To: design team
Subject: kick-off, low driverless truck for moving racks

Suppliers of warehouse systems keep asking us for a truck that drives under a loaded rack, lifts it, carries it and turns it. They bolt on their own lifting plate and top cover and sell it inside their own systems. We expect 200 a year.

**What it must do**
- Carry 800 kg, centred, with its centre of gravity up to 1 m above the floor.
- Drive at 1 m/s or more when laden.
- Lift 50 mm or more in at most 5 s, and hold the rack if power fails.
- Turn a laden rack, 1 x 1 m in plan, through 90 degrees in 4 s, either way and without limit. The rack must also be able to keep its heading while the truck turns.

**What it must fit**
- At most 820 mm wide and 1,060 mm long, and 280 mm high to the lifting face when down.
- It must turn on the spot between rack legs inside a 1,200 mm circle.
- At most 200 kg without plate and cover, for the customers' workshop hoists.
- Sites have 48 V docking chargers, and square codes on the floor and under each rack. The truck must read both.

**Where it works**
- Indoors on dry concrete, with hollows and ridges up to 10 mm.
- 8 h shifts, with docking allowed in the pauses.
- Among people, so ISO 3691-4 applies, with personnel detection at PL d.

**Money and means**
- Aim for a works cost of 14,000 euros, and no more than 10,000 euros of tooling for the whole product.
- We are a sheet-metal and machining shop that also assembles. The mill has 400 mm of cross travel, and the deburring tumbler takes pieces up to 300 mm long.
- Customers' own technicians will service it, so wearing parts must come out with hand tools.

---

**What 800 kg in a 280 mm slot asks for**

I allow 175 kg for the truck, so 975 kg rolls. Rack, plate and moving lift parts weigh about 8.5 kN. Accelerating at 0.5 m/s² against 2% rolling resistance takes 975 x 0.5 + 191 = 679 N. A stop at 1 m/s² takes 975 - 191 = 784 N from the tyres. The truck must turn inside 1,200 mm, so two driven wheels share an axle under the turntable's centre.

**Keeping grip over a hollow**

Four castors and two rigid drive wheels would leave the drive wheels hanging in a hollow. Sprung wheels are the usual cure. At a friction of 0.6 the laden stop needs 784 / 0.6 = 1,310 N on the tyres, and the empty truck weighs only 1,717 N. Springs that strong would nearly lift it off its castors.

Instead, each drive wheel shares a 20 mm steel rocker with a front castor. It swings on a 25 mm pin 210 mm ahead of the axle, so grip grows with the load. Going forward, the pivots take 342/552 of a centred load and the wheels 103/313 of that, or 20%. The drives' own weight makes it about 22%. Each tyre then grips to about 57 N m, against 35 N m for the stop.

The pivots are also the frame's front supports. A load 1 m up would, by itself, tip about the pins at 9.81 x 0.21 / 0.91 = 2.3 m/s², well above the stop, and the truck's own weight helps.

Each wheel needs 679 x 0.09 / 2 = 31 N m. A 750 W servo of 2.39 N m on a 20:1 planetary reducer gives 45 N m, and its 150 rpm would allow 1.4 m/s on the 180 mm tyres. I run it at 1.2 m/s. The reducer's own bearings carry the wheel. The motors point inward and end 95 mm from the centreline, which leaves the middle for two code cameras, back to back.

**Lifting without height to spare**

A scissor would have to lie above the wheel motors, which reach 144 mm with their sockets. Even with the full 280 mm, arms 400 mm long start near 10 degrees and need 8.5 / tan 10° = 48 kN of push. A central column would block the cameras.

Three 25 x 5 ball screws at 120 degrees carry 2.8 kN each and leave the centre open. Three servos could drive them, but that adds two motors and drivers to the cost, and a fault in one would tilt the rack. One 400 W braked servo drives all three by belt, 15:1 in all. It needs 8,500 x 0.005 / (2π x 15 x 0.8) = 0.56 N m, and its driver allows 1.2.

At the drive pulley that is about 200 N of belt pull. Two 9 mm belts run side by side, each good for 400 N, so either holds the rack alone. Three 25 mm chromed posts in sintered bushes take the side loads, and their collars and end discs form the hard stops, 2 mm beyond each end of the 60 mm stroke.

**Turning the rack**

The rack's inertia is 800 x (1 + 1) / 12 = 133 kg m². A quarter turn in 4 s needs 0.39 rad/s², or 52 N m plus the ring's friction. A bought slewing ring with 154 outside teeth carries the load, and its 210 mm bore leaves the upper camera's view open. A 30-tooth pinion on a 30:1 reducer rated 30 N m gives 30 x 154 / 30 = 154 N m. The ring's top face is the lifting flange, with twelve M8 holes for the customer's plate. No cable crosses this joint.

**Seeing people from inside the shell**

Contact bumpers give only 10 mm, and stopping from 1.2 m/s takes 0.72 m. So two safety laser scanners, PL d, do the protecting, one in a slot at each end. The field adds up to 0.12 m response, 0.79 m braking with wear, 0.10 m tolerance and 0.15 m for feet. That makes 1.16 m, against a field of 1.2 m. The front slot runs back along both sides. The battery leaves the rear one only a shallow slot.

Square corners on this length and width would sweep 1,212 mm. Corners of 95 mm radius and bowed ends bring it to 1,046 mm over the bumpers.

**Structure from a laser, a brake and a welder**

At 200 a year and 10,000 euros of tooling, press dies are out. The tyre, polyurethane rubber cured on its steel hub, is the one piece that needs a mould.

- **Frame:** an 8 mm S235 plate with welded ribs. A plain 20 mm plate would add 0.5 m² x 12 mm x 7.85 = 47 kg, less some 9 kg of ribs, and pass 200 kg. Six tower pads are faced to one plane after welding.
- **Shell:** 2 mm stainless 304, laser-cut, rolled and welded, with a bent tube rim. It hangs on tabs with 2 mm of float each way, which takes up weld distortion.
- **Carriage:** 15 mm S235 plate, with the ring's seat milled flat. It is 398 mm wide, because the mill stops at 400.
- **Towers:** turned 6061. They float 0.5 mm until posts and screws line up.
- **Edges:** the end recesses, cover brackets, ring cover and pinion guard are tumbled. Larger pieces don't fit the tumbler, so their edges that a hand meets are brushed or chamfered.

Motors, reducers, ring, screws, castors and, but for one I/O board, the electronics are bought.

**Leads that rise 60 mm**

Leads to the carriage are tied on the carriage and on the frame, outside the belt loop, and flex only between. Most other runs lie on the base plate in screwed ties and cross ribs and braces in ten grommets. The 48 V, 30 Ah battery lies across the rear and lifts straight out.

**Putting it together and taking it apart**

Towers, cameras and rockers go on the frame first, then the electronics. The carriage comes down with its motors on, and the belts are slipped over the drive pulley from above. Ring, pinion with its guard, shell and battery follow.

Wheels come off from outside and castors from below. For new belts the ring and carriage lift off, while posts, screws and towers stay aligned. A wheel drive comes out with its rocker, after the shell is off and the threaded stop dowel is drawn.

**Check against the brief**

- **Payload 800 kg:** missed on the worst floor. On a flat one, castors carry about 200 kg each at rest, and the rear ones about 280 kg each when stopping astern, of 300 rated. With one rear castor over a hollow, the other can take nearly 400 kg at rest, unless the frame twists enough to share it. The cure is one cross-beam for both rear castors, rocking about its middle between stops; its room and the sideways tipping are to be worked out. The base plate round the rear lift tower, which has no rib right beside it, is to be load-tested.
- **Speed:** met, 1.2 m/s.
- **Lift:** met, 60 mm at 15 mm/s, so 50 mm takes 3.3 s. The motor's spring-applied brake holds it. Only the belts are doubled: a broken key or reducer would let the rack down. A spring-applied brake on each ball screw must hold it then, at 2,800 x 0.005 / 2π = 2.2 N m plus a reserve; its room within the 280 mm is to be worked out.
- **Quarter turn in 4 s:** met on torque, 52 N m plus friction, reckoned at 110 N m in all to start a rack, against 150 rated. Rotation is endless, and the ring can turn back as the truck turns.
- **Size:** met, 745 mm wide over the stop button, 960 long, and 249 high to the ring's flange, which leaves 31 mm for the customer's plate.
- **Turning circle:** met, 1,046 mm.
- **Mass:** open. The estimate is 175 kg as modelled, which leaves 25 kg for the changes named here. Their mass must be added up, and the first truck is to be weighed.
- **Charger and codes:** 48 V contacts and both cameras are fitted. Reading is to be tested.
- **Shift of 8 h:** to be tested. The battery's 1,440 Wh gives a mean of 180 W, and docking at 30 A adds 24 Wh a minute.
- **Floor:** missed in part, the rest to be tested. The rockers follow about 12 mm, enough for one hollow or ridge but not for both at once; they must follow 10 + 10 = 20 mm. The stop button's box over the left wheel and the base plate under the reducers are then in the way, and must be moved or cut back. The left wheel's motor would also rise to 148 mm, while the belts above it lie at 149 mm and, on the lift's lower stop, at 147 mm: room for it is to be worked out. With one rear castor over a hollow, one drive wheel also loses grip, which the cross-beam cures too. With both in a 10 mm hollow, some 4 mm stays under the lowest screw heads, so a 10 mm ridge under the tail would strike them. The base plate must sit at least 6 mm higher, and the shell and bumpers with it; how, and what height that costs, is to be worked out.
- **ISO 3691-4, PL d:** missed beside the rear half. Neither scanner sees a triangle there, about 500 mm long and 500 mm deep, so a turn on the spot relies on the bumper and a low speed. A further PL d scanner on each side must watch it, at a cost in money, and a place for it must still be found among display, charging contacts and castors. The rest is to be tested. The units are bought to PL d, but the whole function's failure rate must be added up and the fields proved on the truck. The 1.2 m field has only 0.04 m in hand.
- **Guarding:** missed without the customer's plate and cover. Only they cover the belts and the ring's teeth, and it must not run without them. A coded switch must hold safe torque off until the cover is on; its place, its input on the safety controller and its actuator on the customer's cover are to be worked out. With the plate off, the pinion's mesh could draw a finger in, so a fixed guard of milled 6061 stands over the pinion. It ends 1.5 mm from the ring's teeth and 2.5 mm under the plate. From above only the ring's tooth gaps stay open there, 6 mm wide, with the pinion 5 mm down.
- **Service with hand tools:** met for wheels, castors and battery. Belts and wheel drives take longer, as described.
- **Works cost and tooling:** not costed. The parts list must be priced against 14,000 euros, and the tyre's mould and all fixtures against 10,000, before release. One lift motor, bought drives and die-free sheet metal serve both.

Screw brakes, side scanners, cover switch, cross-beam, rocker travel and the higher base plate aren't in the model below yet, and all hold up its release.

design.py (build123d, millimetres) builds the pieces and their assembly, and ends with product, the parts list, where each made piece names the folder of its shop programs. Its other words: bodies: what moves as one, the first standing still; joins: how the copies of a body hold; joints: a tree, each at 0 in the pose drawn; stops: copies that meet at the end of a range; couples: gears, screws, belts and cables; rolls: how it runs on the floor; cables: drawn only; order: each copy with the way it comes from, and how far; show: about six seconds of the product at work; along: threaded on before the wire is fixed; carries: the load of its use; yearly: how many are made in a year; spec: the ratings, loads, sizes and flows of such a product; drives: what moves each axis; tools: tool points with their payload. Part 1 of 4:

FILE: design.py
"""Under-rack lifting AGV, as it stands before its top cover and lifting plate go on. x forward, y left, z up."""

import functools
import math

from build123d import *


RIGHT, LEFT, FRONT, REAR = -1, 1, 1, -1
SIDES, ENDS = (RIGHT, LEFT), (FRONT, REAR)
CLEAR = {3: 3.4, 4: 4.5, 5: 5.5, 6: 6.6, 8: 9}  # clearance holes, ISO 273
PITCH = {3: 0.5, 4: 0.7, 5: 0.8, 6: 1, 8: 1.25}  # coarse threads, ISO 261
SINK = 2.24  # countersunk head over thread diameter, ISO 10642
LEAD_IN = 0.5
EDGE_BREAK = 0.3  # on cut edges that a hand meets, where a piece is too large to tumble
DOWEL_OVER, DOWEL_HOLE_UNDER = 0.01, 0.03  # m6 pins, pressed into holes that are reamed under size
BUSH_OVER = 0.04  # bushes are sold over size for an H7 seat
LOW = (Align.CENTER, Align.CENTER, Align.MIN)
HIGH = (Align.CENTER, Align.CENTER, Align.MAX)

# ---- Shell
LENGTH, WIDTH, HEIGHT = 940, 720, 245
END_R, CORNER_R = 800, 95
LAND = 2.5  # straight between two rolled radii
SKIN, SKIRT_Z = 2, 20
RIM_W, RIM_H, RIM_WALL, RIM_R = 20, 10, 1.5, 3
WALL_TOP = HEIGHT - RIM_R
ARCH_R, ARCH_Z = 96, 86
SLOT_Z = (172, 220)
SLOT_X = {FRONT: 96, REAR: 404}  # where each scanner slot ends
DECK_Z = 224
VEE_X, VEE_ANGLE = 394, 40  # tip and sweep of the wall behind the front slot
VEE_NOSE_R = 30  # under the deck, the wall's tip is rounded to clear the scanner's head
BULKHEAD_X = 385
BRACKET_W, BRACKET_REACH, BRACKET_Z, BRACKET_ALONG = 56, 60, (200, 243), 222  # brackets that carry the top cover
LAMP_L, LAMP_H, LAMP_Z, LAMP_T, LAMP_R, LAMP_LAP = 106, 28, 147, 2, 9, 6
LAMP_SCREW, LAMP_CARRIER = 61, (132, 5)  # a screw at each end of a lens holds the lamp behind it
SONAR_Y, SONAR_Z = 215, 152
BOX_T = 1.5
SIDE_RECESS, SIDE_RECESS_X, SIDE_RECESS_Z = (54, 34, 18), {RIGHT: 56, LEFT: 0}, 210  # wide, high, deep
END_RECESS, END_RECESS_Y, END_RECESS_Z, END_RECESS_OFF = (80, 42, 22), 112, 142, 12
PORT_RECESS, PORT_X, PORT_Z, PORT_PITCH = (46, 65, 20), -264, 72, 30
BIG_HOLE, SMALL_HOLE = 22.3, 19.2  # IEC 60947-5-1 panel hole; 19 mm vandal-proof buttons and GX20 sockets
BUTTON_XS, BUTTON_Z = [144 + 30 * k for k in range(5)], 150
DISPLAY, DISPLAY_X, DISPLAY_Z, DISPLAY_SCREWS = (175, 118), -212, 147, (187, 100)
CHARGE_WINDOW, CHARGE_X, CHARGE_Z, CHARGE_SCREWS = (89, 70), -184, 161, (99, 51)
CHARGE_BLOCK, CHARGE_BOSS = (116, 76, 20.5), 1.5
PAD, PAD_PITCH, PAD_R, PAD_SUNK, PAD_SCREWS = (68, 20, 14), 38, 5, 13, 40
PAD_TAP, PAD_DRILL, CHARGE_TAP, CHARGE_DRILL = 9, 11, 12.5, 15.5
CONTACT_D, CONTACT_HOLE, CONTACT_L = 8, 8.2, CHARGE_BLOCK[2] + CHARGE_BOSS - PAD_SUNK  # sleeves behind the pads
IR_WINDOW, IR_X, IR_Z = (29, 12), -184, 217
ANTENNA_COVER, ANTENNA_X, ANTENNA_Z, ANTENNA_R, ANTENNA_EDGE = (150, 47, 5), -55, 206.5, 8, 3
ANTENNA_WINDOW, ANTENNA_WINDOW_X = (96, 24), -64
NAME_PLATE, NAME_X, NAME_Z, NAME_SCREWS = (57, 73, 1), -272, 160, (45, 61)
TIE_MOUNT, TIE_MOUNT_X, TIE_MOUNT_Z = (36, 16, 6), -304, 216  # inside the left wall
BUMPER_X, BUMPER_H, BUMPER_OUT, BUMPER_CAP = 110, 12, 10, 6
LEAD_D, LEAD_L, LEAD_HOLE, LEAD_NOTCH = 6, 6, 7, (30, 24)  # each bumper's lead goes in behind its middle
SHELL_SCREW_XS, SHELL_SCREW_Y = (-305, -110, 110, 263), 78
SCANNER_X, SCANNER_HEAD_D, SCANNER_HEAD_H = 425, 70, 45  # Type 3 (IEC 61496-3) and PL d, for personnel detection to ISO 3691-4
SCANNER_W, SCANNER_BODY, SCANNER_EARS, STUD_L = 80, 50, 104, 12  # under the slot's floor
SCANNER_HOLE = SCANNER_HEAD_D + 2
RIM_VENT, RIM_VENT_X = 3, 50  # lets the air out while the ring of tube is welded shut

# ---- Frame
BASE_Z, BASE_T, BASE_GAP = 22, 8, 2
BASE_TOP = BASE_Z + BASE_T
WHEEL_BAY_X, WHEEL_BAY_Y = 100, 260
CAMERA_HOLE = 84
RIB_T, FRONT_RIB_X, FRONT_RIB_H, LONG_RIB_H, LONG_RIB_Y, REAR_RIB_H = 8, 130, 70, 60, 70, 64
TOWER_RIB_X, TOWER_RIB_L, TOWER_RIB_TOE = 50, 126, 20  # with the front rib, it keeps a front nut tower upright under load
BRACE_Y, BRACE_ANGLE, BRACE_HOLE = 92, 30, 25  # from the front rib to the pivot lugs
RIB_HOLE, GROMMET_BORE, GROMMET_D, GROMMET_LIP = 30, 24, 37, 2.2
FRONT_RIB_HOLES, LONG_RIB_HOLES = {"far right": -210, "front right": -44, "front left": 44, "far left": 210}, {"power": -94, "signal": -44}
TAB, TAB_HOLE, TAB_SPAN = 20, 6, 13  # turned over, a tab gives the higher screw
TAB_FLOAT, TAB_WASHER = 2, (15, 5.3, 2)  # the tabs hang on the shell, and find their place on the base within so much each way
FRONT_CASTOR_X, REAR_CASTOR_X, CASTOR_Y, CASTOR_H, CASTOR_HOLE, CASTOR_SCREWS = 335, -320, 255, 100, 140, 70
CASTOR_ROCK = 4  # more room for the castors that swing with a rocker
CASTOR_PLATE, CASTOR_PLATE_T, CASTOR_RACE, CASTOR_D, CASTOR_W, CASTOR_TRAIL, CASTOR_AXLE = 90, 8, 64, 75, 22, 22, 12
BRIDGE_SPAN, BRIDGE_W, BRIDGE_T, BRIDGE_R = 148, 90, 8, 12
REAR_RIB_X = REAR_CASTOR_X + BRIDGE_SPAN / 2 + RIB_T / 2
BATTERY, BATTERY_GAP, BATTERY_STOP, BATTERY_STOP_Y = (115, 360, 165), 1, 20, 120  # it lifts straight out between carriage and bulkhead
BATTERY_X = REAR_RIB_X - RIB_T / 2 - BATTERY_STOP - BATTERY_GAP - BATTERY[0] / 2
STRAP_W, STRAP_T, STRAP_SCREW_Y, STRAP_END = 40, 3, 230, 242
FOAM_T, FOAM_Y = 6.5, 150  # pads of 10 under the strap, drawn as squeezed by 35%

# ---- Wheels and rockers
WHEEL_D, WHEEL_W, WHEEL_FACE, TYRE_EDGE = 180, 50, 356, 4
AXLE_Z = WHEEL_D / 2
HUB_D, HUB_BORE, WHEEL_PCD, WHEEL_SCREWS, HUB_SEAT_D, HUB_SEAT = 124, 20, 45, 6, 11, 8
HUB_WEB, HUB_RECESS, WHEEL_DOWEL, WHEEL_DOWEL_L, WHEEL_DOWEL_HOLE, WHEEL_DOWEL_UNDER = 20, 98, 6, 16, 10, 0.02
WHEEL_DIAMOND = (5.99, 1.2)  # head and lands of the wheel's dowel: the spigot centres, and the holes may lie 0.1 in or out
ROCKER_Y, ROCKER_T, ROCKER_BOSS = 280, 20, 64  # the rocker and all on it
REDUCER_SEAT, REDUCER_PCD, REDUCER_SCREWS, REDUCER_FLANGE, REDUCER_FLANGE_T, REDUCER_L, WHEEL_FLANGE = 90, 106, 8, 120, 8, 52, 63
# The pivots are the frame's front supports. With 800 kg at 1 m it stays down to 2.7 m/s2 of braking; the drives give 2.5 at most.
PIVOT_X, PIVOT_D, PIVOT_PLAY, PIVOT_BUSH, PIVOT_BUSH_FLANGE, PIVOT_BUSH_T, PIVOT_FLOAT = 210, 25, 0.05, 28, 35, 1.5, 0.5
PIN_HEAD, PIN_HEAD_T, PIN_PCD = 48, 4, 36
STOP_ARM, STOP_D, STOP_HOLE, STOP_L = 84, 12, 20, 45  # behind the pivot: 10 of travel each way at the wheel, with the bumper 7 off the floor
STOP_THREAD, STOP_THREAD_L, STOP_CORE_L = 6, 12, 20  # ISO 8735: the front rib stands behind the stop, so it is drawn outward
ROCK = 2 * math.degrees(math.asin((STOP_HOLE - STOP_D) / 4 / STOP_ARM))
LUG_T, LUG_R, LUG_NOSE, LUG_TAIL = 12, 27, 35, 106
LUG_YS = [ROCKER_Y + ROCKER_T / 2 + way * (ROCKER_T / 2 + PIVOT_BUSH_T + PIVOT_FLOAT + LUG_T / 2) for way in (-1, 1)]
PIN_L = LUG_YS[1] - LUG_YS[0] + LUG_T
CASTOR_PAD_T, ARM_H, ARM_END, ARM_SCREWS = 10, 32, 387, (-18, 0, 18)
WHEEL_RATIO = 20

# ---- Servo motors: frame, stator length, brake length, encoder length, shaft
SERVO_750, SERVO_400 = (80, 85, 32, 16, 19), (60, 76, 30, 16, 14)
ANGLE_FRAME, ANGLE_PILOT, ANGLE_PCD, ANGLE_NECK, ANGLE_SHAFT = 60, 50, 70, 44, 16  # right-angle reducers
KEY, KEY_L, PINION_KEY_L, KEY_SEAT, KEY_WAY = 5, 16, 25, 3, 2.3  # DIN 6885 A
WASHER_D, WASHER_T = 26, 5

# ---- Lift
STROKE, OVERRUN = 60, 2  # the hard stops lie so far beyond the stroke
CARRIAGE_Z, CARRIAGE_T, POCKET = 195, 15, 4
CARRIAGE_TOP = CARRIAGE_Z + CARRIAGE_T
SCREW_R, SCREW_ANGLES, SCREW_D, SCREW_LEAD, SCREW_Z = 176, (-60, 60, 180), 25, 5, 24
NUT_D, NUT_L, NUT_FLANGE, NUT_FLANGE_T, NUT_PCD, NUT_Z = 40, 51, 62, 10, 51, 129  # DIN 69051
NUT_TOWER_BORE, SPIGOT_D, SPIGOT_L = 28, 36, 4
TOWER_FLOAT = 0.5  # each way in the base: the towers line up on posts and screws before they are tightened
TOWER_PAD_D, TOWER_PAD_T = 66, 5  # welded to the base, then faced all six to one plane
TOWER_Z = BASE_TOP + TOWER_PAD_T
POST_R, POST_ANGLES, POST_D, POST_PLAY, POST_COLLAR, COLLAR_Z = 168, (0, 120, 240), 25, 0.06, 36, 150
GUIDE_D, GUIDE_PCD, GUIDE_BUSH, GUIDE_BUSH_L, GUIDE_FLANGE, GUIDE_FLANGE_T = 62, 51, 32, 25, 39, 3.5
GUIDE_BODY, GUIDE_FOOT = 52, 30
BUSH_Z, LIP_BORE, LIP_T, LIP_GAP = COLLAR_Z - OVERRUN, 27, 5, 1  # a lip in each guide tower is the upper stop
LIP_Z = BUSH_Z - GUIDE_BUSH_L - LIP_GAP - LIP_T
POST_END = LIP_Z - STROKE - OVERRUN
DISC_D, DISC_T = 31, 8
SWITCH_D, SWITCH_GAP = 8, 1
SWITCH_ZS = (POST_END - DISC_T, POST_END + STROKE)  # each sees an edge of the disc at its end of the stroke, short of the hard stop
SWITCH_SEATS = (GUIDE_D / 2, GUIDE_BODY / 2)
TOWER_TAP, TOWER_DRILL, POST_TAP, POST_DRILL = 15, 19, 17, 22
BEARING_BORE, BEARING_D, BEARING_W, BEARING_SHOULDER = 17, 40, 12, 33  # 7203 B
BEARING_Z = CARRIAGE_Z + POCKET - 2 * BEARING_W
HOUSING_D, HOUSING_FLANGE, HOUSING_FLANGE_T, HOUSING_PCD, HOUSING_LIP = 50, 72, 8, 60, 4
HOUSING_NIP = 0.4  # the flange stands off the carriage, so that its screws clamp the outer rings
HOUSING_DOWEL, HOUSING_DOWEL_L, HOUSING_DOWEL_UNDER = 6, 20, 0.02  # it clocks the flange to its screws
BELT_PITCH, BELT_W, BELT_GAP, BELT_BACK, BELT_LAND, BELT_TOOTH = 5, 9, 1, 1.17, 0.57, 1.9  # HTD 5M, two side by side: either holds the load alone
PULLEY_Z, PULLEY_W, PULLEY_FLANGE_T, SCREW_TEETH, DRIVE_TEETH = 147, 23, 1.5, 48, 32
LIFT_DRIVE, LIFT_RATIO, LIFT_REDUCER_L = (-200, 150), 10, 95
LIFT_FACE_Z, LIFT_BRACKET_W, LIFT_BRACKET_T, LIFT_BRACKET_WALL, LIFT_BRACKET_SCREWS = 137, 80, 8, (35, 51), (-28, 0, 28)
LIFT_BRACKET_TAP, LIFT_BRACKET_DRILL = 13, 17
IDLER_SLOT, IDLER_SLOT_W, IDLER_TRAVEL, IDLER_D, IDLER_SLEEVE, IDLER_L, IDLER_WASHER = (-207, 80), 14.2, 30, 60, 16, 25, (23, 8.4, 4)
SPACER_D, SPACER_NECK, SPACER_NECK_L, SPACER_TAP = 25, 14, 14, 16
CARRIAGE_REAR, JACK_SUNK = -264, 15  # a jack screw from the rear edge pushes the idler along its slot
BELT_TEETH = 260

# ---- Turntable
MODULE, RING_TEETH, PINION_TEETH, BACKLASH = 2.5, 154, 30, 0.15
PINION_X = MODULE * (RING_TEETH + PINION_TEETH) / 2
RING_H, RING_STEP, RING_PART, RING_BORE = 31, 9, 294, 210
RING_FACE_D, RING_FACE = 296, 1  # the carriage is milled flat under the inner ring
RING_Z = CARRIAGE_TOP - RING_FACE
FLANGE_Z = RING_Z + RING_STEP + RING_H  # the lifting plate turns on it, clear of pinion, ring cover and top cover
EDGE_SLOT, EDGE_SLOT_X = (34, 9), -252  # in the carriage, behind the ring
OUTER_PCD, INNER_PCD, RING_SCREWS, RING_SEAT = 345, 240, 12, 9
COVER_D, COVER_PCD, COVER_SCREWS, OPENING = 282, 256, 6, 140
SLEEVE_WALL, SLEEVE_FLANGE, SLEEVE_FLANGE_T, SLEEVE_PCD = 3, 184, 4, 166
DOWEL_D, DOWEL_L = 8, 24  # the round dowel, beside the pinion, sets the gears' centre distance
RING_DIAMOND = (7.9, 1.6)  # head and lands of the pin opposite: it only clocks the ring, whose holes may lie 0.29 nearer or further apart
PINION_Z, PINION_W, PINION_BORE, PINION_PCD, PINION_SCREWS = 219, 25, 28, 44, 6
PINION_SEAT, PINION_SEAT_D, PINION_SEAT_R = 6, 10, 0.5
PINION_HUB_Z, PINION_HUB_D, PINION_HUB_L = 211, 56, 28
GUARD_R, GUARD_WALL, GUARD_H, GUARD_LID, GUARD_GAP = 43, 2, 36.5, 1.5, 1.5  # over the pinion, as far as the ring's teeth
GUARD_FOOT, GUARD_FOOT_T, GUARD_SCREW = (-21, 52), 3, (-30, 47.5)  # from the pinion's axis
TURN_RATIO, TURN_REDUCER_L, TURN_HEADING = 30, 115, 95
HOME_R, HOME_ANGLE, HOME_D, HOME_GAP, HOME_TARGET = 172, -14, 12, 1.5, 20  # outside the belts' loop

# ---- Electrics. Units on the base plate: length, width, height; where each stands, and its turn from along y
EAR, EAR_T = 11, 3
UNITS = {
    "Servo driver": ((120, 32, 88), [(-129, -255, 0), (-129, 255, 180), (-205, -150, 0), (224, -132, 0)]),  # right wheel, left wheel, lift, turntable
    "Safety controller": ((120, 34, 75), [(262, -128, 0)]),
    "Converter": ((110, 60, 32), [(236, 125, 180)]),
    "Fuse panel": ((76, 36, 30), [(-166, -136, 0)]),
    "Contactor": ((38, 38, 52), [(-213, -283, 0), (-172, -283, 0)]),  # main, charge
    "Precharge relay": ((44, 24, 28), [(-195, -237, 90)]),
    "Brake resistor": ((49, 47, 26), [(-76, 222, 0)]),
    "Sounder": ((44, 44, 24), [(162, 229, 0)]),
}
FUSE, FUSE_X = (56, 22, 26), 52  # main and control fuse, on the right castor bridge beside the battery
TIE_W, TIE_T, TIE_HEAD, TIE_EYE, TIE_EYE_T = 3.6, 1.2, (4.6, 8.8, 6.4), 4.4, 1.8
SMALL, MEDIUM, LARGE = 9, 14, 21  # tied bundles
BASE_TIES = {  # the bundle, the place of the tie's screw, and the direction from screw to bundle
    "right channel": (LARGE, (40, -33), -90), "left channel": (LARGE, (40, 33), 90), "front cross": (LARGE, (236, 0), 180), "board": (LARGE, (262, -24), -90), "computer": (LARGE, (262, 24), 90),
    "left side": (LARGE, (-177, 250), 0), "rear cross": (MEDIUM, (-102, 0), 180), "lift": (MEDIUM, (-131, 140), 180), "rear left": (MEDIUM, (-434, 140), 0), "display": (MEDIUM, (-250, 344), -90),
    "rear right": (SMALL, (-434, -110), 0), "nose": (SMALL, (456, 40), 180), "converter": (SMALL, (196, 145), 180), "charger": (SMALL, (-195, -345), 90), "right side": (SMALL, (-84, -245), 180),
}
CARRIAGE_TIES = {"lift drive": (MEDIUM, (-214, 192), 90), "turn drive": (MEDIUM, (262, 36), 45), "home": (SMALL, (218, -43), -90)}  # the last hangs underneath
TRAY_TIE, RIB_TIE_TAP, RIB_TIE_DRILL = (-52, -2), 9, 12
CAMERA_SPAN, CAMERA_TOP, CAMERA_FOOT, CAMERA_W, CAMERA_T, CAMERA_EARS = 110, 128, 24, 70, 3, 56
TRAY, TRAY_X, TRAY_Z, TRAY_SCREWS = (150, 330, 6), 358, 40, (130, 310)
TRAY_TOP = TRAY_Z + TRAY[2]
COMPUTER, COMPUTER_Y = (110, 120, 42), 75
BOARD, BOARD_Y, BOARD_LIFT, BOARD_SCREWS = (120, 130, 1.6), -78, 8, (110, 120)
BOARD_Z = TRAY_TOP + BOARD_LIFT
BOARD_HOLE, BOARD_CORNER = 3.2, 3
BOARD_HOLES = [(i * BOARD_SCREWS[0] / 2, j * BOARD_SCREWS[1] / 2) for i in (-1, 1) for j in (-1, 0, 1)]
BOARD_ROWS = (  # x, pitch and the sockets of each row
    (-45, 15, ("charge", "infrared", "lower limit", "upper limit", "home", "drives", "safety", "supply")),
    (45, 16, ("wheel brakes", "brake release", "service", "sonars", "lamps", "sounder", "buttons", "computer")),
)
BOARD_PLUGS = {name: (x, pitch * (k - (len(names) - 1) / 2)) for x, pitch, names in BOARD_ROWS for k, name in enumerate(names)}


# ---------------------------------------------------------------- Geometry that several pieces share
def cos(angle):
    return math.cos(math.radians(angle))


def sin(angle):
    return math.sin(math.radians(angle))


def polar(r, angle, centre=(0, 0)):
    return centre[0] + r * cos(angle), centre[1] + r * sin(angle)


def circle(d, count, start=0, centre=(0, 0)):
    """The places on a bolt circle."""
    return [polar(d / 2, start + 360 * k / count, centre) for k in range(count)]


def corners(w, h, centre=(0, 0)):
    return [(centre[0] + i * w / 2, centre[1] + j * h / 2) for i in (-1, 1) for j in (-1, 1)]


def rounded(points):
    """A polygon through (x, y, corner radius), counter-clockwise."""
    with BuildSketch() as sketch:
        Polygon(*[p[:2] for p in points], align=None)
        for x, y, r in points:
            if r:
                fillet(sketch.vertices().sort_by_distance((x, y, 0))[0], r)
    return sketch.sketch


def section(points):
    """A half section (radius, z) to revolve about z."""
    with BuildSketch(Plane.XZ) as sketch:
        Polygon(*points, align=None)
    return sketch.sketch


def folded(path, t, r):
    """The section of a strip, t thick, that is bent along this middle line with the inside radius r."""
    ways = [(Vector(b) - Vector(a)).normalized() for a, b in zip(path, path[1:])]
    sides = {-1: [], 1: []}
    for point, a, b in zip(path, ways[:1] + ways, ways + ways[-1:]):
        across, turn = Vector(-(a + b).Y, (a + b).X) / (1 + a.dot(b)), a.cross(b).Z
        for side in sides:
            corner = Vector(point) + across * side * t / 2
            sides[side].append((corner.X, corner.Y, 0 if abs(turn) < 1e-6 else r if turn * side > 0 else r + t))
    return rounded(sides[-1] + sides[1][::-1])


def drill(places, d, depth=None, on=Plane.XY):
    """Holes into the piece under construction: through, or blind from the plane 'on' with a flat bottom."""
    with Locations(*[on * Pos(x, y) for x, y in places]):
        if depth:
            Cylinder(d / 2, depth, align=HIGH, mode=Mode.SUBTRACT)
        else:
            Hole(d / 2)


def tap(places, m, thread, depth, on):
    """Blind tapped holes: the thread, then the core hole with its point."""
    core = (m - PITCH[m]) / 2
    with BuildPart() as hole:
        revolve(section([(0, 0), (0, -depth - 0.6 * core), (core, -depth), (core, -thread), (m / 2, -thread), (m / 2, 0)]))
    with Locations(*[on * Pos(x, y) for x, y in places]):
        add(hole.part, mode=Mode.SUBTRACT)


def countersink(places, m, on):
    with Locations(*[on * Pos(x, y) for x, y in places]):
        CounterSinkHole(CLEAR[m] / 2, SINK * m / 2, counter_sink_angle=90)


def mouths(part):
    """The rims of the holes that a piece has so far."""
    return [edge for edge in part.edges().filter_by(GeomType.CIRCLE) if edge.is_closed]


def lead_in(places, d, on):
    """Chamfers the mouths of bores in the face 'on'."""
    with Locations(*[on * Pos(x, y) for x, y in places]):
        Cone(d / 2 - LEAD_IN, d / 2 + LEAD_IN, 2 * LEAD_IN, align=HIGH, mode=Mode.SUBTRACT)


def top(z):
    return Plane.XY.offset(z)


def underside(z=0):
    """Looks down; its y runs the other way."""
    return Plane((0, 0, z), x_dir=(1, 0, 0), z_dir=(0, 0, -1))


def flipped(places):
    return [(x, -y) for x, y in places]


# The shell's outline in plan. s runs counter-clockwise along the outer face from the middle of an end.
END_ANGLE = math.degrees(math.asin((WIDTH / 2 - CORNER_R) / math.hypot(END_R - CORNER_R, LAND)) - math.atan2(LAND, END_R - CORNER_R))
CORNER_X = LENGTH / 2 - END_R + (END_R - CORNER_R) * cos(END_ANGLE) - LAND * sin(END_ANGLE)
CORNER_Y = WIDTH / 2 - CORNER_R
S_BOW = END_R * math.radians(END_ANGLE)
S_CORNER = S_BOW + LAND
S_SIDE = S_CORNER + CORNER_R * math.radians(90 - END_ANGLE)
S_SEAM = S_SIDE + CORNER_X
S_LAMP = (S_CORNER + S_SIDE) / 2


def station(s, inset=0):
    """x, y and the outward direction in degrees at s, so far inside the outer face."""
    run = abs(s)
    if run <= S_CORNER:
        angle, past = math.degrees(min(run, S_BOW) / END_R), max(run - S_BOW, 0)
        x, y = polar(END_R - inset, angle, (LENGTH / 2 - END_R, 0))
    else:
        angle, past = END_ANGLE + math.degrees((min(run, S_SIDE) - S_CORNER) / CORNER_R), max(run - S_SIDE, 0)
        x, y = polar(CORNER_R - inset, angle, (CORNER_X, CORNER_Y))
    way = math.copysign(1, s)
    return x - past * sin(angle), way * (y + past * cos(angle)), way * angle


def s_side(x, side, end):
    return side * end * (S_SEAM - end * x)


def s_end(y):
    return END_R * math.asin(y / END_R)


def wall_plane(s, inset=0):
    """Tangent to the front wall at s: its x runs with s, its y is the height, its z points outward."""
    x, y, angle = station(s, inset)
    return Plane((x, y, 0), x_dir=(-sin(angle), cos(angle), 0), z_dir=(cos(angle), sin(angle), 0))


def plan(inset=0, start=0):
    """The front half of the outline, so far inside the outer face, ahead of x = start."""
    at = lambda s: station(s, inset)[:2]
    with BuildSketch() as sketch:
        with BuildLine():
            ThreePointArc(at(-S_BOW), at(0), at(S_BOW))
            for way in (-1, 1):
                Line(at(way * S_BOW), at(way * S_CORNER))
                ThreePointArc(at(way * S_CORNER), at(way * S_LAMP), at(way * S_SIDE))
                Line(at(way * S_SIDE), at(way * S_SEAM))
            Line(at(-S_SEAM), at(S_SEAM))
        make_face()
        if start:
            Rectangle(2 * start, 2 * WIDTH, mode=Mode.SUBTRACT)
    face = sketch.face()
    return face if face.normal_at().Z > 0 else -face


def s_slot(end):
    x = SLOT_X[end]
    return S_SEAM - x if x < CORNER_X else S_CORNER + CORNER_R * (math.acos((x - CORNER_X) / (CORNER_R - SKIN)) - math.radians(END_ANGLE))


def shell_screws(end):
    """s and height of the screws of one wall. Those beside the wheel arches sit lower."""
    low, high = BASE_TOP + TAB_HOLE, BASE_TOP + TAB - TAB_HOLE
    along = [(s_side(x, side, end), low if abs(x) < WHEEL_BAY_X + TAB else high) for x in SHELL_SCREW_XS if x * end > 0 for side in SIDES]
    return along + [(s_end(side * SHELL_SCREW_Y), high) for side in SIDES]


def tab_way(s):
    """The way along the wall in which a tab reaches from its screw: away from the middle of its side or end."""
    return math.copysign(1, s if abs(s) < S_BOW else -s)


def wall_windows(end):
    """s, height, width, height of the opening and corner radius of each window in one wall."""
    windows = [(s_end(-END_RECESS_Y), END_RECESS_Z, *END_RECESS[:2], 4), (s_side(SIDE_RECESS_X[LEFT], LEFT, end), SIDE_RECESS_Z, *SIDE_RECESS[:2], 3)]
    if end == FRONT:
        return windows + [(s_side(SIDE_RECESS_X[RIGHT], RIGHT, end), SIDE_RECESS_Z, *SIDE_RECESS[:2], 3)]
    right = [(PORT_X, PORT_Z, *PORT_RECESS[:2], 3), (CHARGE_X, CHARGE_Z, *CHARGE_WINDOW, 2), (IR_X, IR_Z, *IR_WINDOW, 3), (ANTENNA_WINDOW_X, ANTENNA_Z, *ANTENNA_WINDOW, 3)]
    return windows + [(s_side(x, RIGHT, end), *rest) for x, *rest in right] + [(s_side(DISPLAY_X, LEFT, end), DISPLAY_Z, *DISPLAY, 5)]


def wall_holes(end):
    """s, height and diameter of each round hole in one wall."""
    holes = [(s, z, CLEAR[4]) for s, z in shell_screws(end)] + [(s_end(side * SONAR_Y), SONAR_Z, BIG_HOLE) for side in SIDES] + [(0, SKIRT_Z + BUMPER_H / 2, LEAD_HOLE)]
    holes += [(side * S_LAMP + way * LAMP_SCREW, LAMP_Z, CLEAR[3]) for side in SIDES for way in (-1, 1)]
    if end == FRONT:
        return holes + [(s_side(x, LEFT, end), BUTTON_Z, SMALL_HOLE) for x in BUTTON_XS]
    holes += [(s_side(x, RIGHT, end), z, CLEAR[4]) for x, z in corners(*CHARGE_SCREWS, (CHARGE_X, CHARGE_Z))]
    holes += [(s_side(x, RIGHT, end), z, CLEAR[3]) for x, z in corners(*NAME_SCREWS, (NAME_X, NAME_Z))]
    return holes + [(s_side(x, LEFT, end), z, CLEAR[3]) for x, z in corners(*DISPLAY_SCREWS, (DISPLAY_X, DISPLAY_Z))]


SCREWS_AT = [polar(SCREW_R, angle) for angle in SCREW_ANGLES]
POSTS_AT = [polar(POST_R, angle) for angle in POST_ANGLES]
CASTORS_AT = [(x, side * CASTOR_Y) for x in (FRONT_CASTOR_X, REAR_CASTOR_X) for side in SIDES]
NUT_TOWER_SCREWS = [p for at in SCREWS_AT for p in circle(NUT_PCD, 4, 45, at)]
GUIDE_TOWER_SCREWS = [p for at in POSTS_AT for p in circle(GUIDE_PCD, 4, 45, at)]
UNIT_SCREWS = [polar((size[0] + EAR) / 2, turn + way, (x, y)) for size, places in UNITS.values() for x, y, turn in places for way in (-90, 90)]
TIE_SCREWS = [place for _, place, _ in BASE_TIES.values()]
CAMERA_SCREWS = corners(CAMERA_SPAN + 2 * CAMERA_T + CAMERA_FOOT + 6, CAMERA_W - 20)
TRAY_POSTS = corners(*TRAY_SCREWS, (TRAY_X, 0))
SOUNDER_AT = UNITS["Sounder"][1][0][:2]
SOUND_HOLES = [SOUNDER_AT, *circle(32, 4, 45, SOUNDER_AT)]
HOUSING_SCREWS = [p for at, angle in zip(SCREWS_AT, SCREW_ANGLES) for p in circle(HOUSING_PCD, 4, angle + 45, at)]
HOUSING_DOWELS = [polar(SCREW_R + HOUSING_PCD / 2, angle) for angle in SCREW_ANGLES]
TURN_SCREWS = circle(ANGLE_PCD, 4, TURN_HEADING + 45, (PINION_X, 0))
GUARD_HOLES = [(GUARD_SCREW[0], side * GUARD_SCREW[1]) for side in SIDES]
GUARD_SCREWS = [(PINION_X + x, y) for x, y in GUARD_HOLES]
BRACKET_SCREWS = [(LIFT_DRIVE[0] + x, LIFT_DRIVE[1] + sum(LIFT_BRACKET_WALL) / 2) for x in LIFT_BRACKET_SCREWS]
INNER_SCREWS, RING_DOWELS, SLEEVE_SCREWS = circle(INNER_PCD, RING_SCREWS, 15), circle(INNER_PCD, 2), circle(SLEEVE_PCD, 4, 45)
HOME_AT = polar(HOME_R, HOME_ANGLE)
BOARD_POSTS = [(x, BOARD_Y + y) for x, y in BOARD_HOLES]
COMPUTER_SCREWS = [(0, COMPUTER_Y + way * (COMPUTER[0] + EAR) / 2) for way in (-1, 1)]


def pitch_r(teeth):
    return teeth * BELT_PITCH / (2 * math.pi)


def belt_wheels(idler_x):
    """Centre and pitch radius of each wheel, counter-clockwise. The idler runs on the belt's back."""
    screw = pitch_r(SCREW_TEETH)
    return [(SCREWS_AT[0], screw), (SCREWS_AT[1], screw), (LIFT_DRIVE, pitch_r(DRIVE_TEETH)), ((idler_x, IDLER_SLOT[1]), -IDLER_D / 2 - BELT_BACK), (SCREWS_AT[2], screw)]


def belt_run(idler_x):
    """For each wheel: centre, radius, the belt's outward direction where it arrives, the wrap, and the straight after it."""
    wheels, spans = belt_wheels(idler_x), []
    for (a, ra), (b, rb) in zip(wheels, wheels[1:] + wheels[:1]):
        apart = math.dist(a, b)
        spans.append((math.degrees(math.atan2(b[1] - a[1], b[0] - a[0]) - math.acos((ra - rb) / apart)), math.sqrt(apart**2 - (ra - rb) ** 2)))
    return [(at, r, spans[k - 1][0], (spans[k][0] - spans[k - 1][0] + 180) % 360 - 180, spans[k][1]) for k, (at, r) in enumerate(wheels)]


def tightened():
    """Where the idler stands in its slot when the belt is taut."""
    slack, tight = IDLER_SLOT[0] - IDLER_TRAVEL / 2, IDLER_SLOT[0] + IDLER_TRAVEL / 2
    for _ in range(40):
        x = (slack + tight) / 2
        length = sum(r * math.radians(wrap) + span for _, r, _, wrap, span in belt_run(x))
        slack, tight = (x, tight) if length < BELT_TEETH * BELT_PITCH else (slack, x)
    return x


IDLER_AT = (tightened(), IDLER_SLOT[1])
BELT_RUN = belt_run(IDLER_AT[0])


def belt_point(s, out=0):
    """The point s along the belt's pitch line and so far outside it."""
    s %= BELT_TEETH * BELT_PITCH
    for at, r, arrive, wrap, span in BELT_RUN:
        arc = r * math.radians(wrap)
        if s <= arc + span + 1e-6:
            angle = arrive + math.degrees(min(s, arc) / r)
            return polar(max(s - arc, 0), angle + 90, polar(r + out, angle, at))
        s -= arc + span


def pulley_turn(k):
    """The angle at which wheel k has a groove under a tooth of the belt."""
    s = sum(r * math.radians(wrap) + span for _, r, _, wrap, span in BELT_RUN[:k])
    return BELT_RUN[k][2] + math.degrees(-s % BELT_PITCH / BELT_RUN[k][1])


def gear(teeth):
    """A spur gear's outline, 20 degrees, with a tooth on +x."""
    pitch = MODULE * teeth / 2
    base, root, tip = pitch * cos(20), pitch - 1.25 * MODULE, pitch + MODULE
    involute = lambda r: math.degrees(math.tan(math.acos(base / r)) - math.acos(base / r))
    half = lambda r: 90 / teeth - math.degrees(BACKLASH / 2 / pitch) + involute(pitch) - involute(r)
    foot, edges = max(base, root + 0.3 * MODULE), []
    flank = [(root, half(foot) + math.degrees(0.2 * MODULE / root)), *[(r, half(r)) for r in (foot, pitch, tip)]]
    for k in range(teeth):
        at = 360 * k / teeth
        up, down = [polar(r, at - a) for r, a in flank], [polar(r, at + a) for r, a in flank[::-1]]
        edges += [Edge.make_line(*up[:2]), Edge.make_three_point_arc(*up[1:]), Edge.make_line(up[3], down[0]), Edge.make_three_point_arc(*down[:3]), Edge.make_line(*down[2:])]
        edges.append(Edge.make_line(down[3], polar(root, at + 360 / teeth - flank[0][1])))
    return Face(Wire(edges))


# ---------------------------------------------------------------- Shell: one TIG weldment of brushed stainless sheet
LAMP_WINDOW = (LAMP_L - 2 * LAMP_LAP, LAMP_H - 2 * LAMP_LAP)


def corner_section(r0, r1, height, span):
    """The section that, revolved by span degrees about z, lies evenly about +x."""
    with BuildSketch(Plane.XZ.rotated((0, 0, -span / 2))) as sketch:
        with Locations(((r0 + r1) / 2, 0)):
            Rectangle(r1 - r0, height)
    return sketch.sketch


def lamp_place(side):
    return Pos(CORNER_X, side * CORNER_Y, LAMP_Z) * Rot(0, 0, station(side * S_LAMP)[2])


def slot_plan(end):
    """The part of the plan in which the wall is open for the scanner."""
    (x_in, y_in, _), (x_out, y_out, _) = station(s_slot(end), 3 * SKIN), station(s_slot(end), -3 * SKIN)
    with BuildSketch() as sketch:
        Polygon((x_in, y_in), (x_in, -y_in), (x_out, -y_out), (LENGTH, -y_out), (LENGTH, y_out), (x_out, y_out), align=None)
    return sketch.sketch


def skin_edges(part, inset):
    """The cut edges of a rolled piece's outer or inner face, without the seams between the walls."""
    outline = plan(inset).outer_wire()
    edges = [edge for face in part.faces() if all(outline.distance_to((v.X, v.Y, 0)) < 1e-3 for v in face.vertices()) for edge in face.edges()]
    return ShapeList(edge for edge in edges if edges.count(edge) == 1 and edge.center().X > 1e-3)


def wall(end):
    span = math.degrees(LAMP_WINDOW[0] / CORNER_R)
    with BuildPart() as lamp_window:
        revolve(corner_section(CORNER_R - 3 * SKIN, CORNER_R + SKIN, LAMP_WINDOW[1], span), revolution_arc=span)
    with BuildPart() as part:
        with BuildSketch(top(SKIRT_Z)):
            add(plan())
            add(plan(SKIN), mode=Mode.SUBTRACT)
        extrude(amount=WALL_TOP - SKIRT_Z)
        with BuildSketch(Plane.XZ):  # wheel arches
            SlotCenterToCenter(2 * ARCH_Z, 2 * ARCH_R, rotation=90)
        extrude(amount=WIDTH, both=True, mode=Mode.SUBTRACT)
        extrude(top(SLOT_Z[0]) * slot_plan(end), WALL_TOP - SLOT_Z[0], mode=Mode.SUBTRACT)
        skirt = [edge for edge in skin_edges(part, SKIN) if edge.center().Z < SLOT_Z[0] - SKIN]
        for s, z, w, h, r in wall_windows(end):
            with BuildSketch(wall_plane(s, -SKIN)):
                with Locations((0, z)):
                    RectangleRounded(w, h, r)
            extrude(amount=-5 * SKIN, mode=Mode.SUBTRACT)
        chamfer(skin_edges(part, 0) + skirt, EDGE_BREAK)
        with Locations(*[lamp_place(side) for side in SIDES]):
            add(lamp_window.part, mode=Mode.SUBTRACT)
        for s, z, d in wall_holes(end):
            drill([(0, z)], d, 4 * SKIN, wall_plane(s, -SKIN))
    return part.part


def make_front_wall():
    return wall(FRONT)


def make_rear_wall():
    return wall(REAR)


def band(end):
    # The strip over a scanner slot is rolled by itself and welded in, with its seams ground flush
    with BuildPart() as part:
        with BuildSketch(top(SLOT_Z[1])):
            add(plan())
            add(plan(SKIN), mode=Mode.SUBTRACT)
            add(slot_plan(end), mode=Mode.INTERSECT)
        extrude(amount=WALL_TOP - SLOT_Z[1])
        chamfer(skin_edges(part, 0).filter_by(Plane.XY) + skin_edges(part, SKIN).group_by(Axis.Z)[0], EDGE_BREAK)
    return part.part


def make_front_band():
    return band(FRONT)


def make_rear_band():
    return band(REAR)


def make_rim():
    """Half of the top rim: bent rectangular tube."""
    at = lambda s: station(s, SKIN + RIM_W / 2)[:2]
    with BuildPart() as part:
        with BuildLine() as path:
            Line(at(-S_SEAM), at(-S_SIDE))
            ThreePointArc(at(-S_SIDE), at(-S_LAMP), at(-S_CORNER))
            Line(at(-S_CORNER), at(-S_BOW))
            ThreePointArc(at(-S_BOW), at(0), at(S_BOW))
            Line(at(S_BOW), at(S_CORNER))
            ThreePointArc(at(S_CORNER), at(S_LAMP), at(S_SIDE))
            Line(at(S_SIDE), at(S_SEAM))
        with BuildSketch(Plane.YZ):
            with Locations((at(-S_SEAM)[1], 0)):
                RectangleRounded(RIM_W, RIM_H, RIM_R)
                RectangleRounded(RIM_W - 2 * RIM_WALL, RIM_H - 2 * RIM_WALL, RIM_R - RIM_WALL, mode=Mode.SUBTRACT)
        sweep(path=path.wire())
        drill([(RIM_VENT_X, -at(-S_SEAM)[1])], RIM_VENT, 2 * RIM_WALL, underside(-RIM_H / 2))
    return part.part


def vee_plate(tip_r):
    """What lies between the V-shaped wall and the shell."""
    back = VEE_X - WIDTH * math.tan(math.radians(VEE_ANGLE))
    with BuildSketch() as sketch:
        add(plan(SKIN))
        add(rounded([(VEE_X, 0, tip_r), (back, WIDTH, 0), (back, -WIDTH, 0)]), mode=Mode.SUBTRACT)
    return sketch.sketch


SCANNER_STUDS = [(SCANNER_X, way * SCANNER_EARS / 2) for way in (-1, 1)]


def make_deck():
    welded = top(SKIN) * plan(SKIN).outer_wire()
    with BuildPart() as part:
        extrude(vee_plate(SKIN), SKIN)
        chamfer([edge for edge in part.edges().group_by(Axis.Z)[-1] if welded.distance_to(edge @ 0.5) > SKIN], EDGE_BREAK)
    return part.part


def make_front_floor():
    with BuildPart() as part:
        extrude(vee_plate(VEE_NOSE_R), SKIN)
        drill([(SCANNER_X, 0)], SCANNER_HOLE)
        drill(SCANNER_STUDS, 4)
    return part.part


def make_rear_floor():
    with BuildPart() as part:
        extrude(plan(SKIN, BULKHEAD_X), SKIN)
        drill([(SCANNER_X, 0)], SCANNER_HOLE)
        drill(SCANNER_STUDS, 4)
    return part.part


VEE_LEG = (WIDTH / 2 - SKIN - SKIN / 2 * sin(VEE_ANGLE)) / cos(VEE_ANGLE)
VEE_TIP = (VEE_X + SKIN / 2 / cos(VEE_ANGLE), 0)
VEE_PATH = [polar(VEE_LEG, -90 - VEE_ANGLE, VEE_TIP), VEE_TIP, polar(VEE_LEG, 90 + VEE_ANGLE, VEE_TIP)]


def make_slot_wall():
    with BuildPart() as part:
        extrude(folded(VEE_PATH, SKIN, VEE_NOSE_R), DECK_Z - SLOT_Z[0])
    return part.part


BULKHEAD_PATH = [(BULKHEAD_X + 2 * SKIN, SKIN / 2), (BULKHEAD_X + SKIN / 2, SKIN / 2), (BULKHEAD_X + SKIN / 2, SLOT_Z[0] - DECK_Z)]
BULKHEAD_HALF = CORNER_Y + math.sqrt((CORNER_R - SKIN) ** 2 - (BULKHEAD_PATH[0][0] - CORNER_X) ** 2)


def make_rear_deck():
    """The roof of the rear slot, with the bulkhead bent down from it."""
    with BuildPart() as part:
        extrude(Plane.XZ * folded([(BULKHEAD_X + 4 * SKIN, SKIN / 2), *BULKHEAD_PATH[1:]], SKIN, SKIN), BULKHEAD_HALF, both=True)
        with Locations((BULKHEAD_PATH[0][0], 0, 0)):
            Box(4 * SKIN, WIDTH, 4 * SKIN, align=(Align.MIN, Align.CENTER, Align.CENTER), mode=Mode.SUBTRACT)
        extrude(plan(SKIN, BULKHEAD_PATH[0][0]), SKIN)
    return part.part


BRACKET_PATH = [(SKIN / 2, BRACKET_Z[0]), (SKIN / 2, BRACKET_Z[1] - SKIN / 2), (BRACKET_REACH, BRACKET_Z[1] - SKIN / 2)]


def make_cover_bracket():
    with BuildPart() as part:
        extrude(Plane.XZ * folded(BRACKET_PATH, SKIN, SKIN), BRACKET_W / 2, both=True)
    return part.part


def recess(size, holes):
    """A shallow box with four flanges bent up; the inside of its floor is z = 0."""
    w, h, depth = size
    with BuildPart() as part:
        for plane, span, other in ((Plane.XZ, w, h), (Plane.YZ, h, w)):
            u = (span + BOX_T) / 2
            extrude(plane * folded([(-u, depth), (-u, -BOX_T / 2), (u, -BOX_T / 2), (u, depth)], BOX_T, BOX_T), other / 2 - BOX_T, both=True)
        for x, y, d in holes:
            drill([(x, y)], d)
    return part.part


SIDE_RECESS_HOLES = [(0, 0, BIG_HOLE)]
END_RECESS_HOLES = [(-END_RECESS_OFF, 0, BIG_HOLE)]
PORT_RECESS_HOLES = [(0, way * PORT_PITCH / 2, SMALL_HOLE) for way in (-1, 1)]


def make_side_recess():
    return recess(SIDE_RECESS, SIDE_RECESS_HOLES)


def make_end_recess():
    return recess(END_RECESS, END_RECESS_HOLES)


def make_port_recess():
    return recess(PORT_RECESS, PORT_RECESS_HOLES)

def make_lamp_lens():
    """Opal acrylic, formed hot to the corner and bonded over its window."""
    span = math.degrees(LAMP_L / (CORNER_R + LAMP_T / 2))
    with BuildPart() as part:
        revolve(corner_section(CORNER_R, CORNER_R + LAMP_T, LAMP_H, span), revolution_arc=span)
        fillet([e for e in part.edges() if abs(e.length - LAMP_T) < 1e-3], LAMP_R)
    return part.part


def make_antenna_cover():
    with BuildPart() as part:
        with BuildSketch():
            RectangleRounded(*ANTENNA_COVER[:2], ANTENNA_R)
        extrude(amount=ANTENNA_COVER[2])
        fillet(part.edges().group_by(Axis.Z)[-1], ANTENNA_EDGE)
    return part.part


def make_name_plate():
    with BuildPart() as part:
        with BuildSketch():
            RectangleRounded(*NAME_PLATE[:2], 3)
        extrude(amount=NAME_PLATE[2])
        drill(corners(*NAME_SCREWS), CLEAR[3])
    return part.part


PADS_AT = [(0, way * PAD_PITCH / 2) for way in (1, -1)]  # plus above, minus below
PAD_HOLES = [(way * PAD_SCREWS / 2, y) for _, y in PADS_AT for way in (-1, 1)]
CHARGE_FACE = (CHARGE_WINDOW[0] - 1, CHARGE_WINDOW[1] - 1, 2)
PAD_POCKET = (PAD[0] + 0.4, PAD[1] + 0.4, PAD_R + 0.2)


def make_charge_block():
    """Insulator behind the wall; z = 0 is its back."""
    with BuildPart() as part:
        Box(*CHARGE_BLOCK, align=LOW)
        with BuildSketch(top(CHARGE_BLOCK[2])):
            RectangleRounded(*CHARGE_FACE)
        extrude(amount=CHARGE_BOSS)
        with BuildSketch(top(CHARGE_BLOCK[2] + CHARGE_BOSS)):
            with Locations(*PADS_AT):
                RectangleRounded(*PAD_POCKET)
        extrude(amount=-PAD_SUNK, mode=Mode.SUBTRACT)
        drill(PAD_HOLES, CONTACT_HOLE)
        tap(corners(*CHARGE_SCREWS), 4, CHARGE_TAP, CHARGE_DRILL, top(CHARGE_BLOCK[2]))
    return part.part


def make_charge_pad():
    with BuildPart() as part:
        with BuildSketch():
            RectangleRounded(*PAD[:2], PAD_R)
        extrude(amount=PAD[2])
        tap([(way * PAD_SCREWS / 2, 0) for way in (-1, 1)], 5, PAD_TAP, PAD_DRILL, underside())
    return part.part


def make_contact_sleeve():
    """Leads the current from lug to pad, and keeps the screw's force off the acetal."""
    with BuildPart() as part:
        Cylinder(CONTACT_D / 2, CONTACT_L, align=LOW)
        drill([(0, 0)], CLEAR[5])
    return part.part


# ---------------------------------------------------------------- Frame: one MAG weldment
BASE_M4 = UNIT_SCREWS + CAMERA_SCREWS + TRAY_POSTS + TIE_SCREWS
TOWER_HOLE, SPIGOT_HOLE = 6 + 2 * TOWER_FLOAT, SPIGOT_D + 2 * TOWER_FLOAT


def make_base_plate():
    with BuildPart() as part:
        with BuildSketch():
            add(plan(SKIN + BASE_GAP))
            mirror(about=Plane.YZ)
            with Locations(*[(0, side * (WHEEL_BAY_Y + WHEEL_BAY_X)) for side in SIDES]):
                RectangleRounded(2 * WHEEL_BAY_X, 2 * WHEEL_BAY_X, 20, mode=Mode.SUBTRACT)
            with Locations(*[(end * LENGTH / 2, 0) for end in ENDS]):
                RectangleRounded(2 * LEAD_NOTCH[0], LEAD_NOTCH[1], 8, mode=Mode.SUBTRACT)
            with Locations(*TAB_FEET):
                SlotCenterPoint((TAB / 2, 0), (0, 0), 5 + 2 * TAB_FLOAT, mode=Mode.SUBTRACT)
        extrude(amount=BASE_T)
        drill([(0, 0)], CAMERA_HOLE)
        drill(CASTORS_AT[:2], CASTOR_HOLE + 2 * CASTOR_ROCK)
        drill(CASTORS_AT[2:], CASTOR_HOLE)
        drill(SCREWS_AT + POSTS_AT, SPIGOT_HOLE)
        drill(SOUND_HOLES, BASE_T)
        drill(NUT_TOWER_SCREWS + GUIDE_TOWER_SCREWS, TOWER_HOLE)
        drill(BASE_M4, 4)
        chamfer(part.edges().filter_by(Axis.Z, reverse=True), EDGE_BREAK)
    return part.part


def make_tower_pad():
    with BuildPart() as part:
        Cylinder(TOWER_PAD_D / 2, TOWER_PAD_T, align=LOW)
        drill([(0, 0)], SPIGOT_HOLE)
        drill(circle(NUT_PCD, 4, 45), TOWER_HOLE)
    return part.part


def rib(length, height, holes=(), relief=0):
    with BuildPart() as part:
        Box(length, height, RIB_T, align=(Align.CENTER, Align.MIN, Align.MIN))
        if relief:
            chamfer(part.edges().filter_by(Axis.Z).group_by(Axis.Y)[-1], relief)
        if holes:
            drill([(x, height / 2) for x in holes], RIB_HOLE)  # cable ways
    return part.part


def make_front_rib():
    """Its ends stay under the bores of the rocker stops, so that a reamer can pass."""
    return rib(2 * LUG_YS[0] - LUG_T, FRONT_RIB_H, FRONT_RIB_HOLES.values(), FRONT_RIB_H / 2)


RIB_TIE = Plane((0, REAR_RIB_H, RIB_T / 2), z_dir=(0, 1, 0))


def make_rear_rib():
    with BuildPart() as part:
        add(rib(2 * CASTOR_Y - BRIDGE_W, REAR_RIB_H))
        tap([(0, 0)], 4, RIB_TIE_TAP, RIB_TIE_DRILL, RIB_TIE)
    return part.part


def make_long_rib():
    return rib(FRONT_RIB_X - REAR_RIB_X - RIB_T, LONG_RIB_H, LONG_RIB_HOLES.values())


def make_tower_rib():
    with BuildPart() as part:
        with BuildSketch():
            Polygon((0, 0), (TOWER_RIB_L, 0), (TOWER_RIB_L, TOWER_RIB_TOE), (TOWER_RIB_L - LONG_RIB_H + TOWER_RIB_TOE, LONG_RIB_H), (0, LONG_RIB_H), align=None)
        extrude(amount=RIB_T)
    return part.part


BRACE_L = (LUG_YS[0] - LUG_T / 2 - BRACE_Y) / cos(BRACE_ANGLE)
BRACE_MITRES = (90 - BRACE_ANGLE, -BRACE_ANGLE)  # at the rib, at the lug


def make_pivot_brace():
    """Mitred flat bar; turned over, it fits the other side."""
    start, end = [RIB_T / 2 * math.tan(math.radians(mitre)) for mitre in BRACE_MITRES]
    with BuildPart() as part:
        with BuildSketch():
            Polygon((-BRACE_L / 2 - start, -RIB_T / 2), (BRACE_L / 2 - end, -RIB_T / 2), (BRACE_L / 2 + end, RIB_T / 2), (-BRACE_L / 2 + start, RIB_T / 2), align=None)
        extrude(amount=FRONT_RIB_H / 2, both=True)
        drill([(BRACE_HOLE, 0)], RIB_HOLE, on=Plane.XZ)
    return part.part


def make_battery_stop():
    return rib(BATTERY_STOP, BATTERY_STOP)


PIN_SCREWS = circle(PIN_PCD, 2, 90)


def make_pivot_lug():
    foot = BASE_TOP - AXLE_Z
    with BuildPart() as part:
        extrude(rounded([(-LUG_TAIL, foot, 0), (LUG_NOSE, foot, 0), (LUG_NOSE, LUG_R, 20), (-LUG_TAIL, LUG_R, 20)]), LUG_T)
        drill([(0, 0)], PIVOT_D)
        drill([(-STOP_ARM, 0)], STOP_D - DOWEL_HOLE_UNDER)
        chamfer(mouths(part), LEAD_IN)
        drill(PIN_SCREWS, 5)
    return part.part


def make_shell_tab():
    """Screwed to the wall along z, and to the base plate along y."""
    with BuildPart() as part:
        with Locations((TAB_SPAN / 2, TAB / 2 - TAB_HOLE)):
            Box(2 * TAB_SPAN, TAB, TAB)
        drill([(0, 0)], 4)
        drill([(TAB_SPAN, 0)], 5, on=Plane.XZ)
    return part.part


BRIDGE_PATH = [(x * (BRIDGE_SPAN + BRIDGE_T) / 2, z) for x, z in ((-1, BASE_TOP - CASTOR_H), (-1, BRIDGE_T / 2), (1, BRIDGE_T / 2), (1, BASE_TOP - CASTOR_H))]
STRAP_TAPS = [(0, way * (CASTOR_Y - STRAP_SCREW_Y)) for way in (-1, 1)]  # the inner one takes the battery strap
CASTOR_HOLES = corners(CASTOR_SCREWS, CASTOR_SCREWS)
FUSE_TAPS = corners(2 * FUSE_X, FUSE[0] + EAR)


def make_castor_bridge():
    with BuildPart() as part:
        extrude(Plane.XZ * folded(BRIDGE_PATH, BRIDGE_T, BRIDGE_R), BRIDGE_W / 2, both=True)
        drill(CASTOR_HOLES, 8)
        drill(STRAP_TAPS, 6)
        drill(FUSE_TAPS, 4)
    return part.part


STRAP_LEG = BATTERY[1] / 2 + STRAP_T + STRAP_T / 2
STRAP_Z = BASE_TOP + BATTERY[2] + FOAM_T
STRAP_DROP = CASTOR_H + BRIDGE_T - STRAP_Z + STRAP_T / 2
STRAP_PATH = [(-STRAP_END, STRAP_DROP), (-STRAP_LEG, STRAP_DROP), (-STRAP_LEG, STRAP_T / 2), (STRAP_LEG, STRAP_T / 2), (STRAP_LEG, STRAP_DROP), (STRAP_END, STRAP_DROP)]
STRAP_HOLES = [(way * STRAP_SCREW_Y, 0) for way in (-1, 1)]


def make_battery_strap():
    with BuildPart() as part:
        extrude(Plane.XZ * folded(STRAP_PATH, STRAP_T, STRAP_T), STRAP_W / 2, both=True)
        chamfer(part.edges().filter_by(Axis.Y, reverse=True), EDGE_BREAK)
        drill(STRAP_HOLES, CLEAR[6])
    return part.part


CAMERA_LEG, CAMERA_DROP = (CAMERA_SPAN + CAMERA_T) / 2, BASE_TOP - CAMERA_TOP + CAMERA_T / 2
CAMERA_TOE = CAMERA_SPAN / 2 + CAMERA_T + CAMERA_FOOT
CAMERA_PATH = [(-CAMERA_TOE, CAMERA_DROP), (-CAMERA_LEG, CAMERA_DROP), (-CAMERA_LEG, CAMERA_T / 2), (CAMERA_LEG, CAMERA_T / 2), (CAMERA_LEG, CAMERA_DROP), (CAMERA_TOE, CAMERA_DROP)]
CAMERA_TAPS = circle(CAMERA_EARS, 4)


def make_camera_bracket():
    with BuildPart() as part:
        extrude(Plane.XZ * folded(CAMERA_PATH, CAMERA_T, CAMERA_T), CAMERA_W / 2, both=True)
        drill(CAMERA_SCREWS, CLEAR[4])
        drill(CAMERA_TAPS, 3)
    return part.part


def make_electronics_plate():
    with BuildPart() as part:
        with BuildSketch():
            RectangleRounded(*TRAY[:2], 8)
        extrude(amount=TRAY[2])
        drill(corners(*TRAY_SCREWS), CLEAR[4])
        drill(BOARD_POSTS, 3)
        drill([*COMPUTER_SCREWS, TRAY_TIE], 4)
    return part.part


def make_io_board():
    with BuildPart() as part:
        with BuildSketch():
            RectangleRounded(*BOARD[:2], BOARD_CORNER)
        extrude(amount=BOARD[2])
        drill(BOARD_HOLES, BOARD_HOLE)
    return part.part


# ---------------------------------------------------------------- Rockers and wheels
ARM_Z = CASTOR_H + CASTOR_PAD_T - AXLE_Z
ARM_SCREW_XS = [FRONT_CASTOR_X + x for x in ARM_SCREWS]
PAD_TAPS = CASTOR_HOLES + [(x, ROCKER_Y + ROCKER_T / 2 - CASTOR_Y) for x in ARM_SCREWS]
REDUCER_HOLES = circle(REDUCER_PCD, REDUCER_SCREWS, 22.5)


def make_rocker():
    """Its origin is the wheel's axis; the arm rises over the castor's swing."""
    neck = polar(ROCKER_BOSS, 70)
    outline = [(0, 0, 0), (neck[0], -neck[1], 0), (100, -33, 60), (232, -33, 30), (272, ARM_Z, 20), (ARM_END, ARM_Z, 0), (ARM_END, ARM_Z + ARM_H, 6), (255, ARM_Z + ARM_H, 40), (195, 33, 60), (100, 33, 60), (*neck, 0)]
    with BuildPart() as part:
        with BuildSketch():
            Circle(ROCKER_BOSS)
            add(rounded(outline))
        extrude(amount=ROCKER_T)
        drill([(0, 0)], REDUCER_SEAT)
        drill([(PIVOT_X, 0)], PIVOT_BUSH)
        chamfer(mouths(part), LEAD_IN)
        drill([(PIVOT_X - STOP_ARM, 0)], STOP_HOLE)
        drill(REDUCER_HOLES, 6)
        drill([(x, ROCKER_T / 2) for x in ARM_SCREW_XS], CLEAR[8], on=Plane.XZ)
    return part.part


def make_castor_pad():
    with BuildPart() as part:
        with BuildSketch():
            RectangleRounded(CASTOR_PLATE + 10, CASTOR_PLATE + 10, 10)
        extrude(amount=CASTOR_PAD_T)
        drill(PAD_TAPS, 8)
    return part.part


PIN_R = (PIVOT_D - PIVOT_PLAY) / 2
PIN_SECTION = [(0, -PIN_L), (PIN_R - 1, -PIN_L), (PIN_R, 1 - PIN_L), (PIN_R, 0), (PIN_HEAD / 2, 0), (PIN_HEAD / 2, PIN_HEAD_T), (0, PIN_HEAD_T)]


def make_pivot_pin():
    with BuildPart() as part:
        revolve(section(PIN_SECTION))
        drill(PIN_SCREWS, CLEAR[5])
    return part.part


WHEEL_HOLES, WHEEL_DOWEL_AT = circle(WHEEL_PCD, WHEEL_SCREWS, 90), (WHEEL_PCD / 2, 0)
HUB_SECTION = [(HUB_BORE / 2 + LEAD_IN, 0), (HUB_BORE / 2, -LEAD_IN), (HUB_BORE / 2, LEAD_IN - HUB_WEB), (HUB_BORE / 2 + LEAD_IN, -HUB_WEB), (HUB_RECESS / 2, -HUB_WEB), (HUB_RECESS / 2, 1 - WHEEL_W), (HUB_RECESS / 2 + 1, -WHEEL_W), (HUB_D / 2, -WHEEL_W), (HUB_D / 2, 0)]
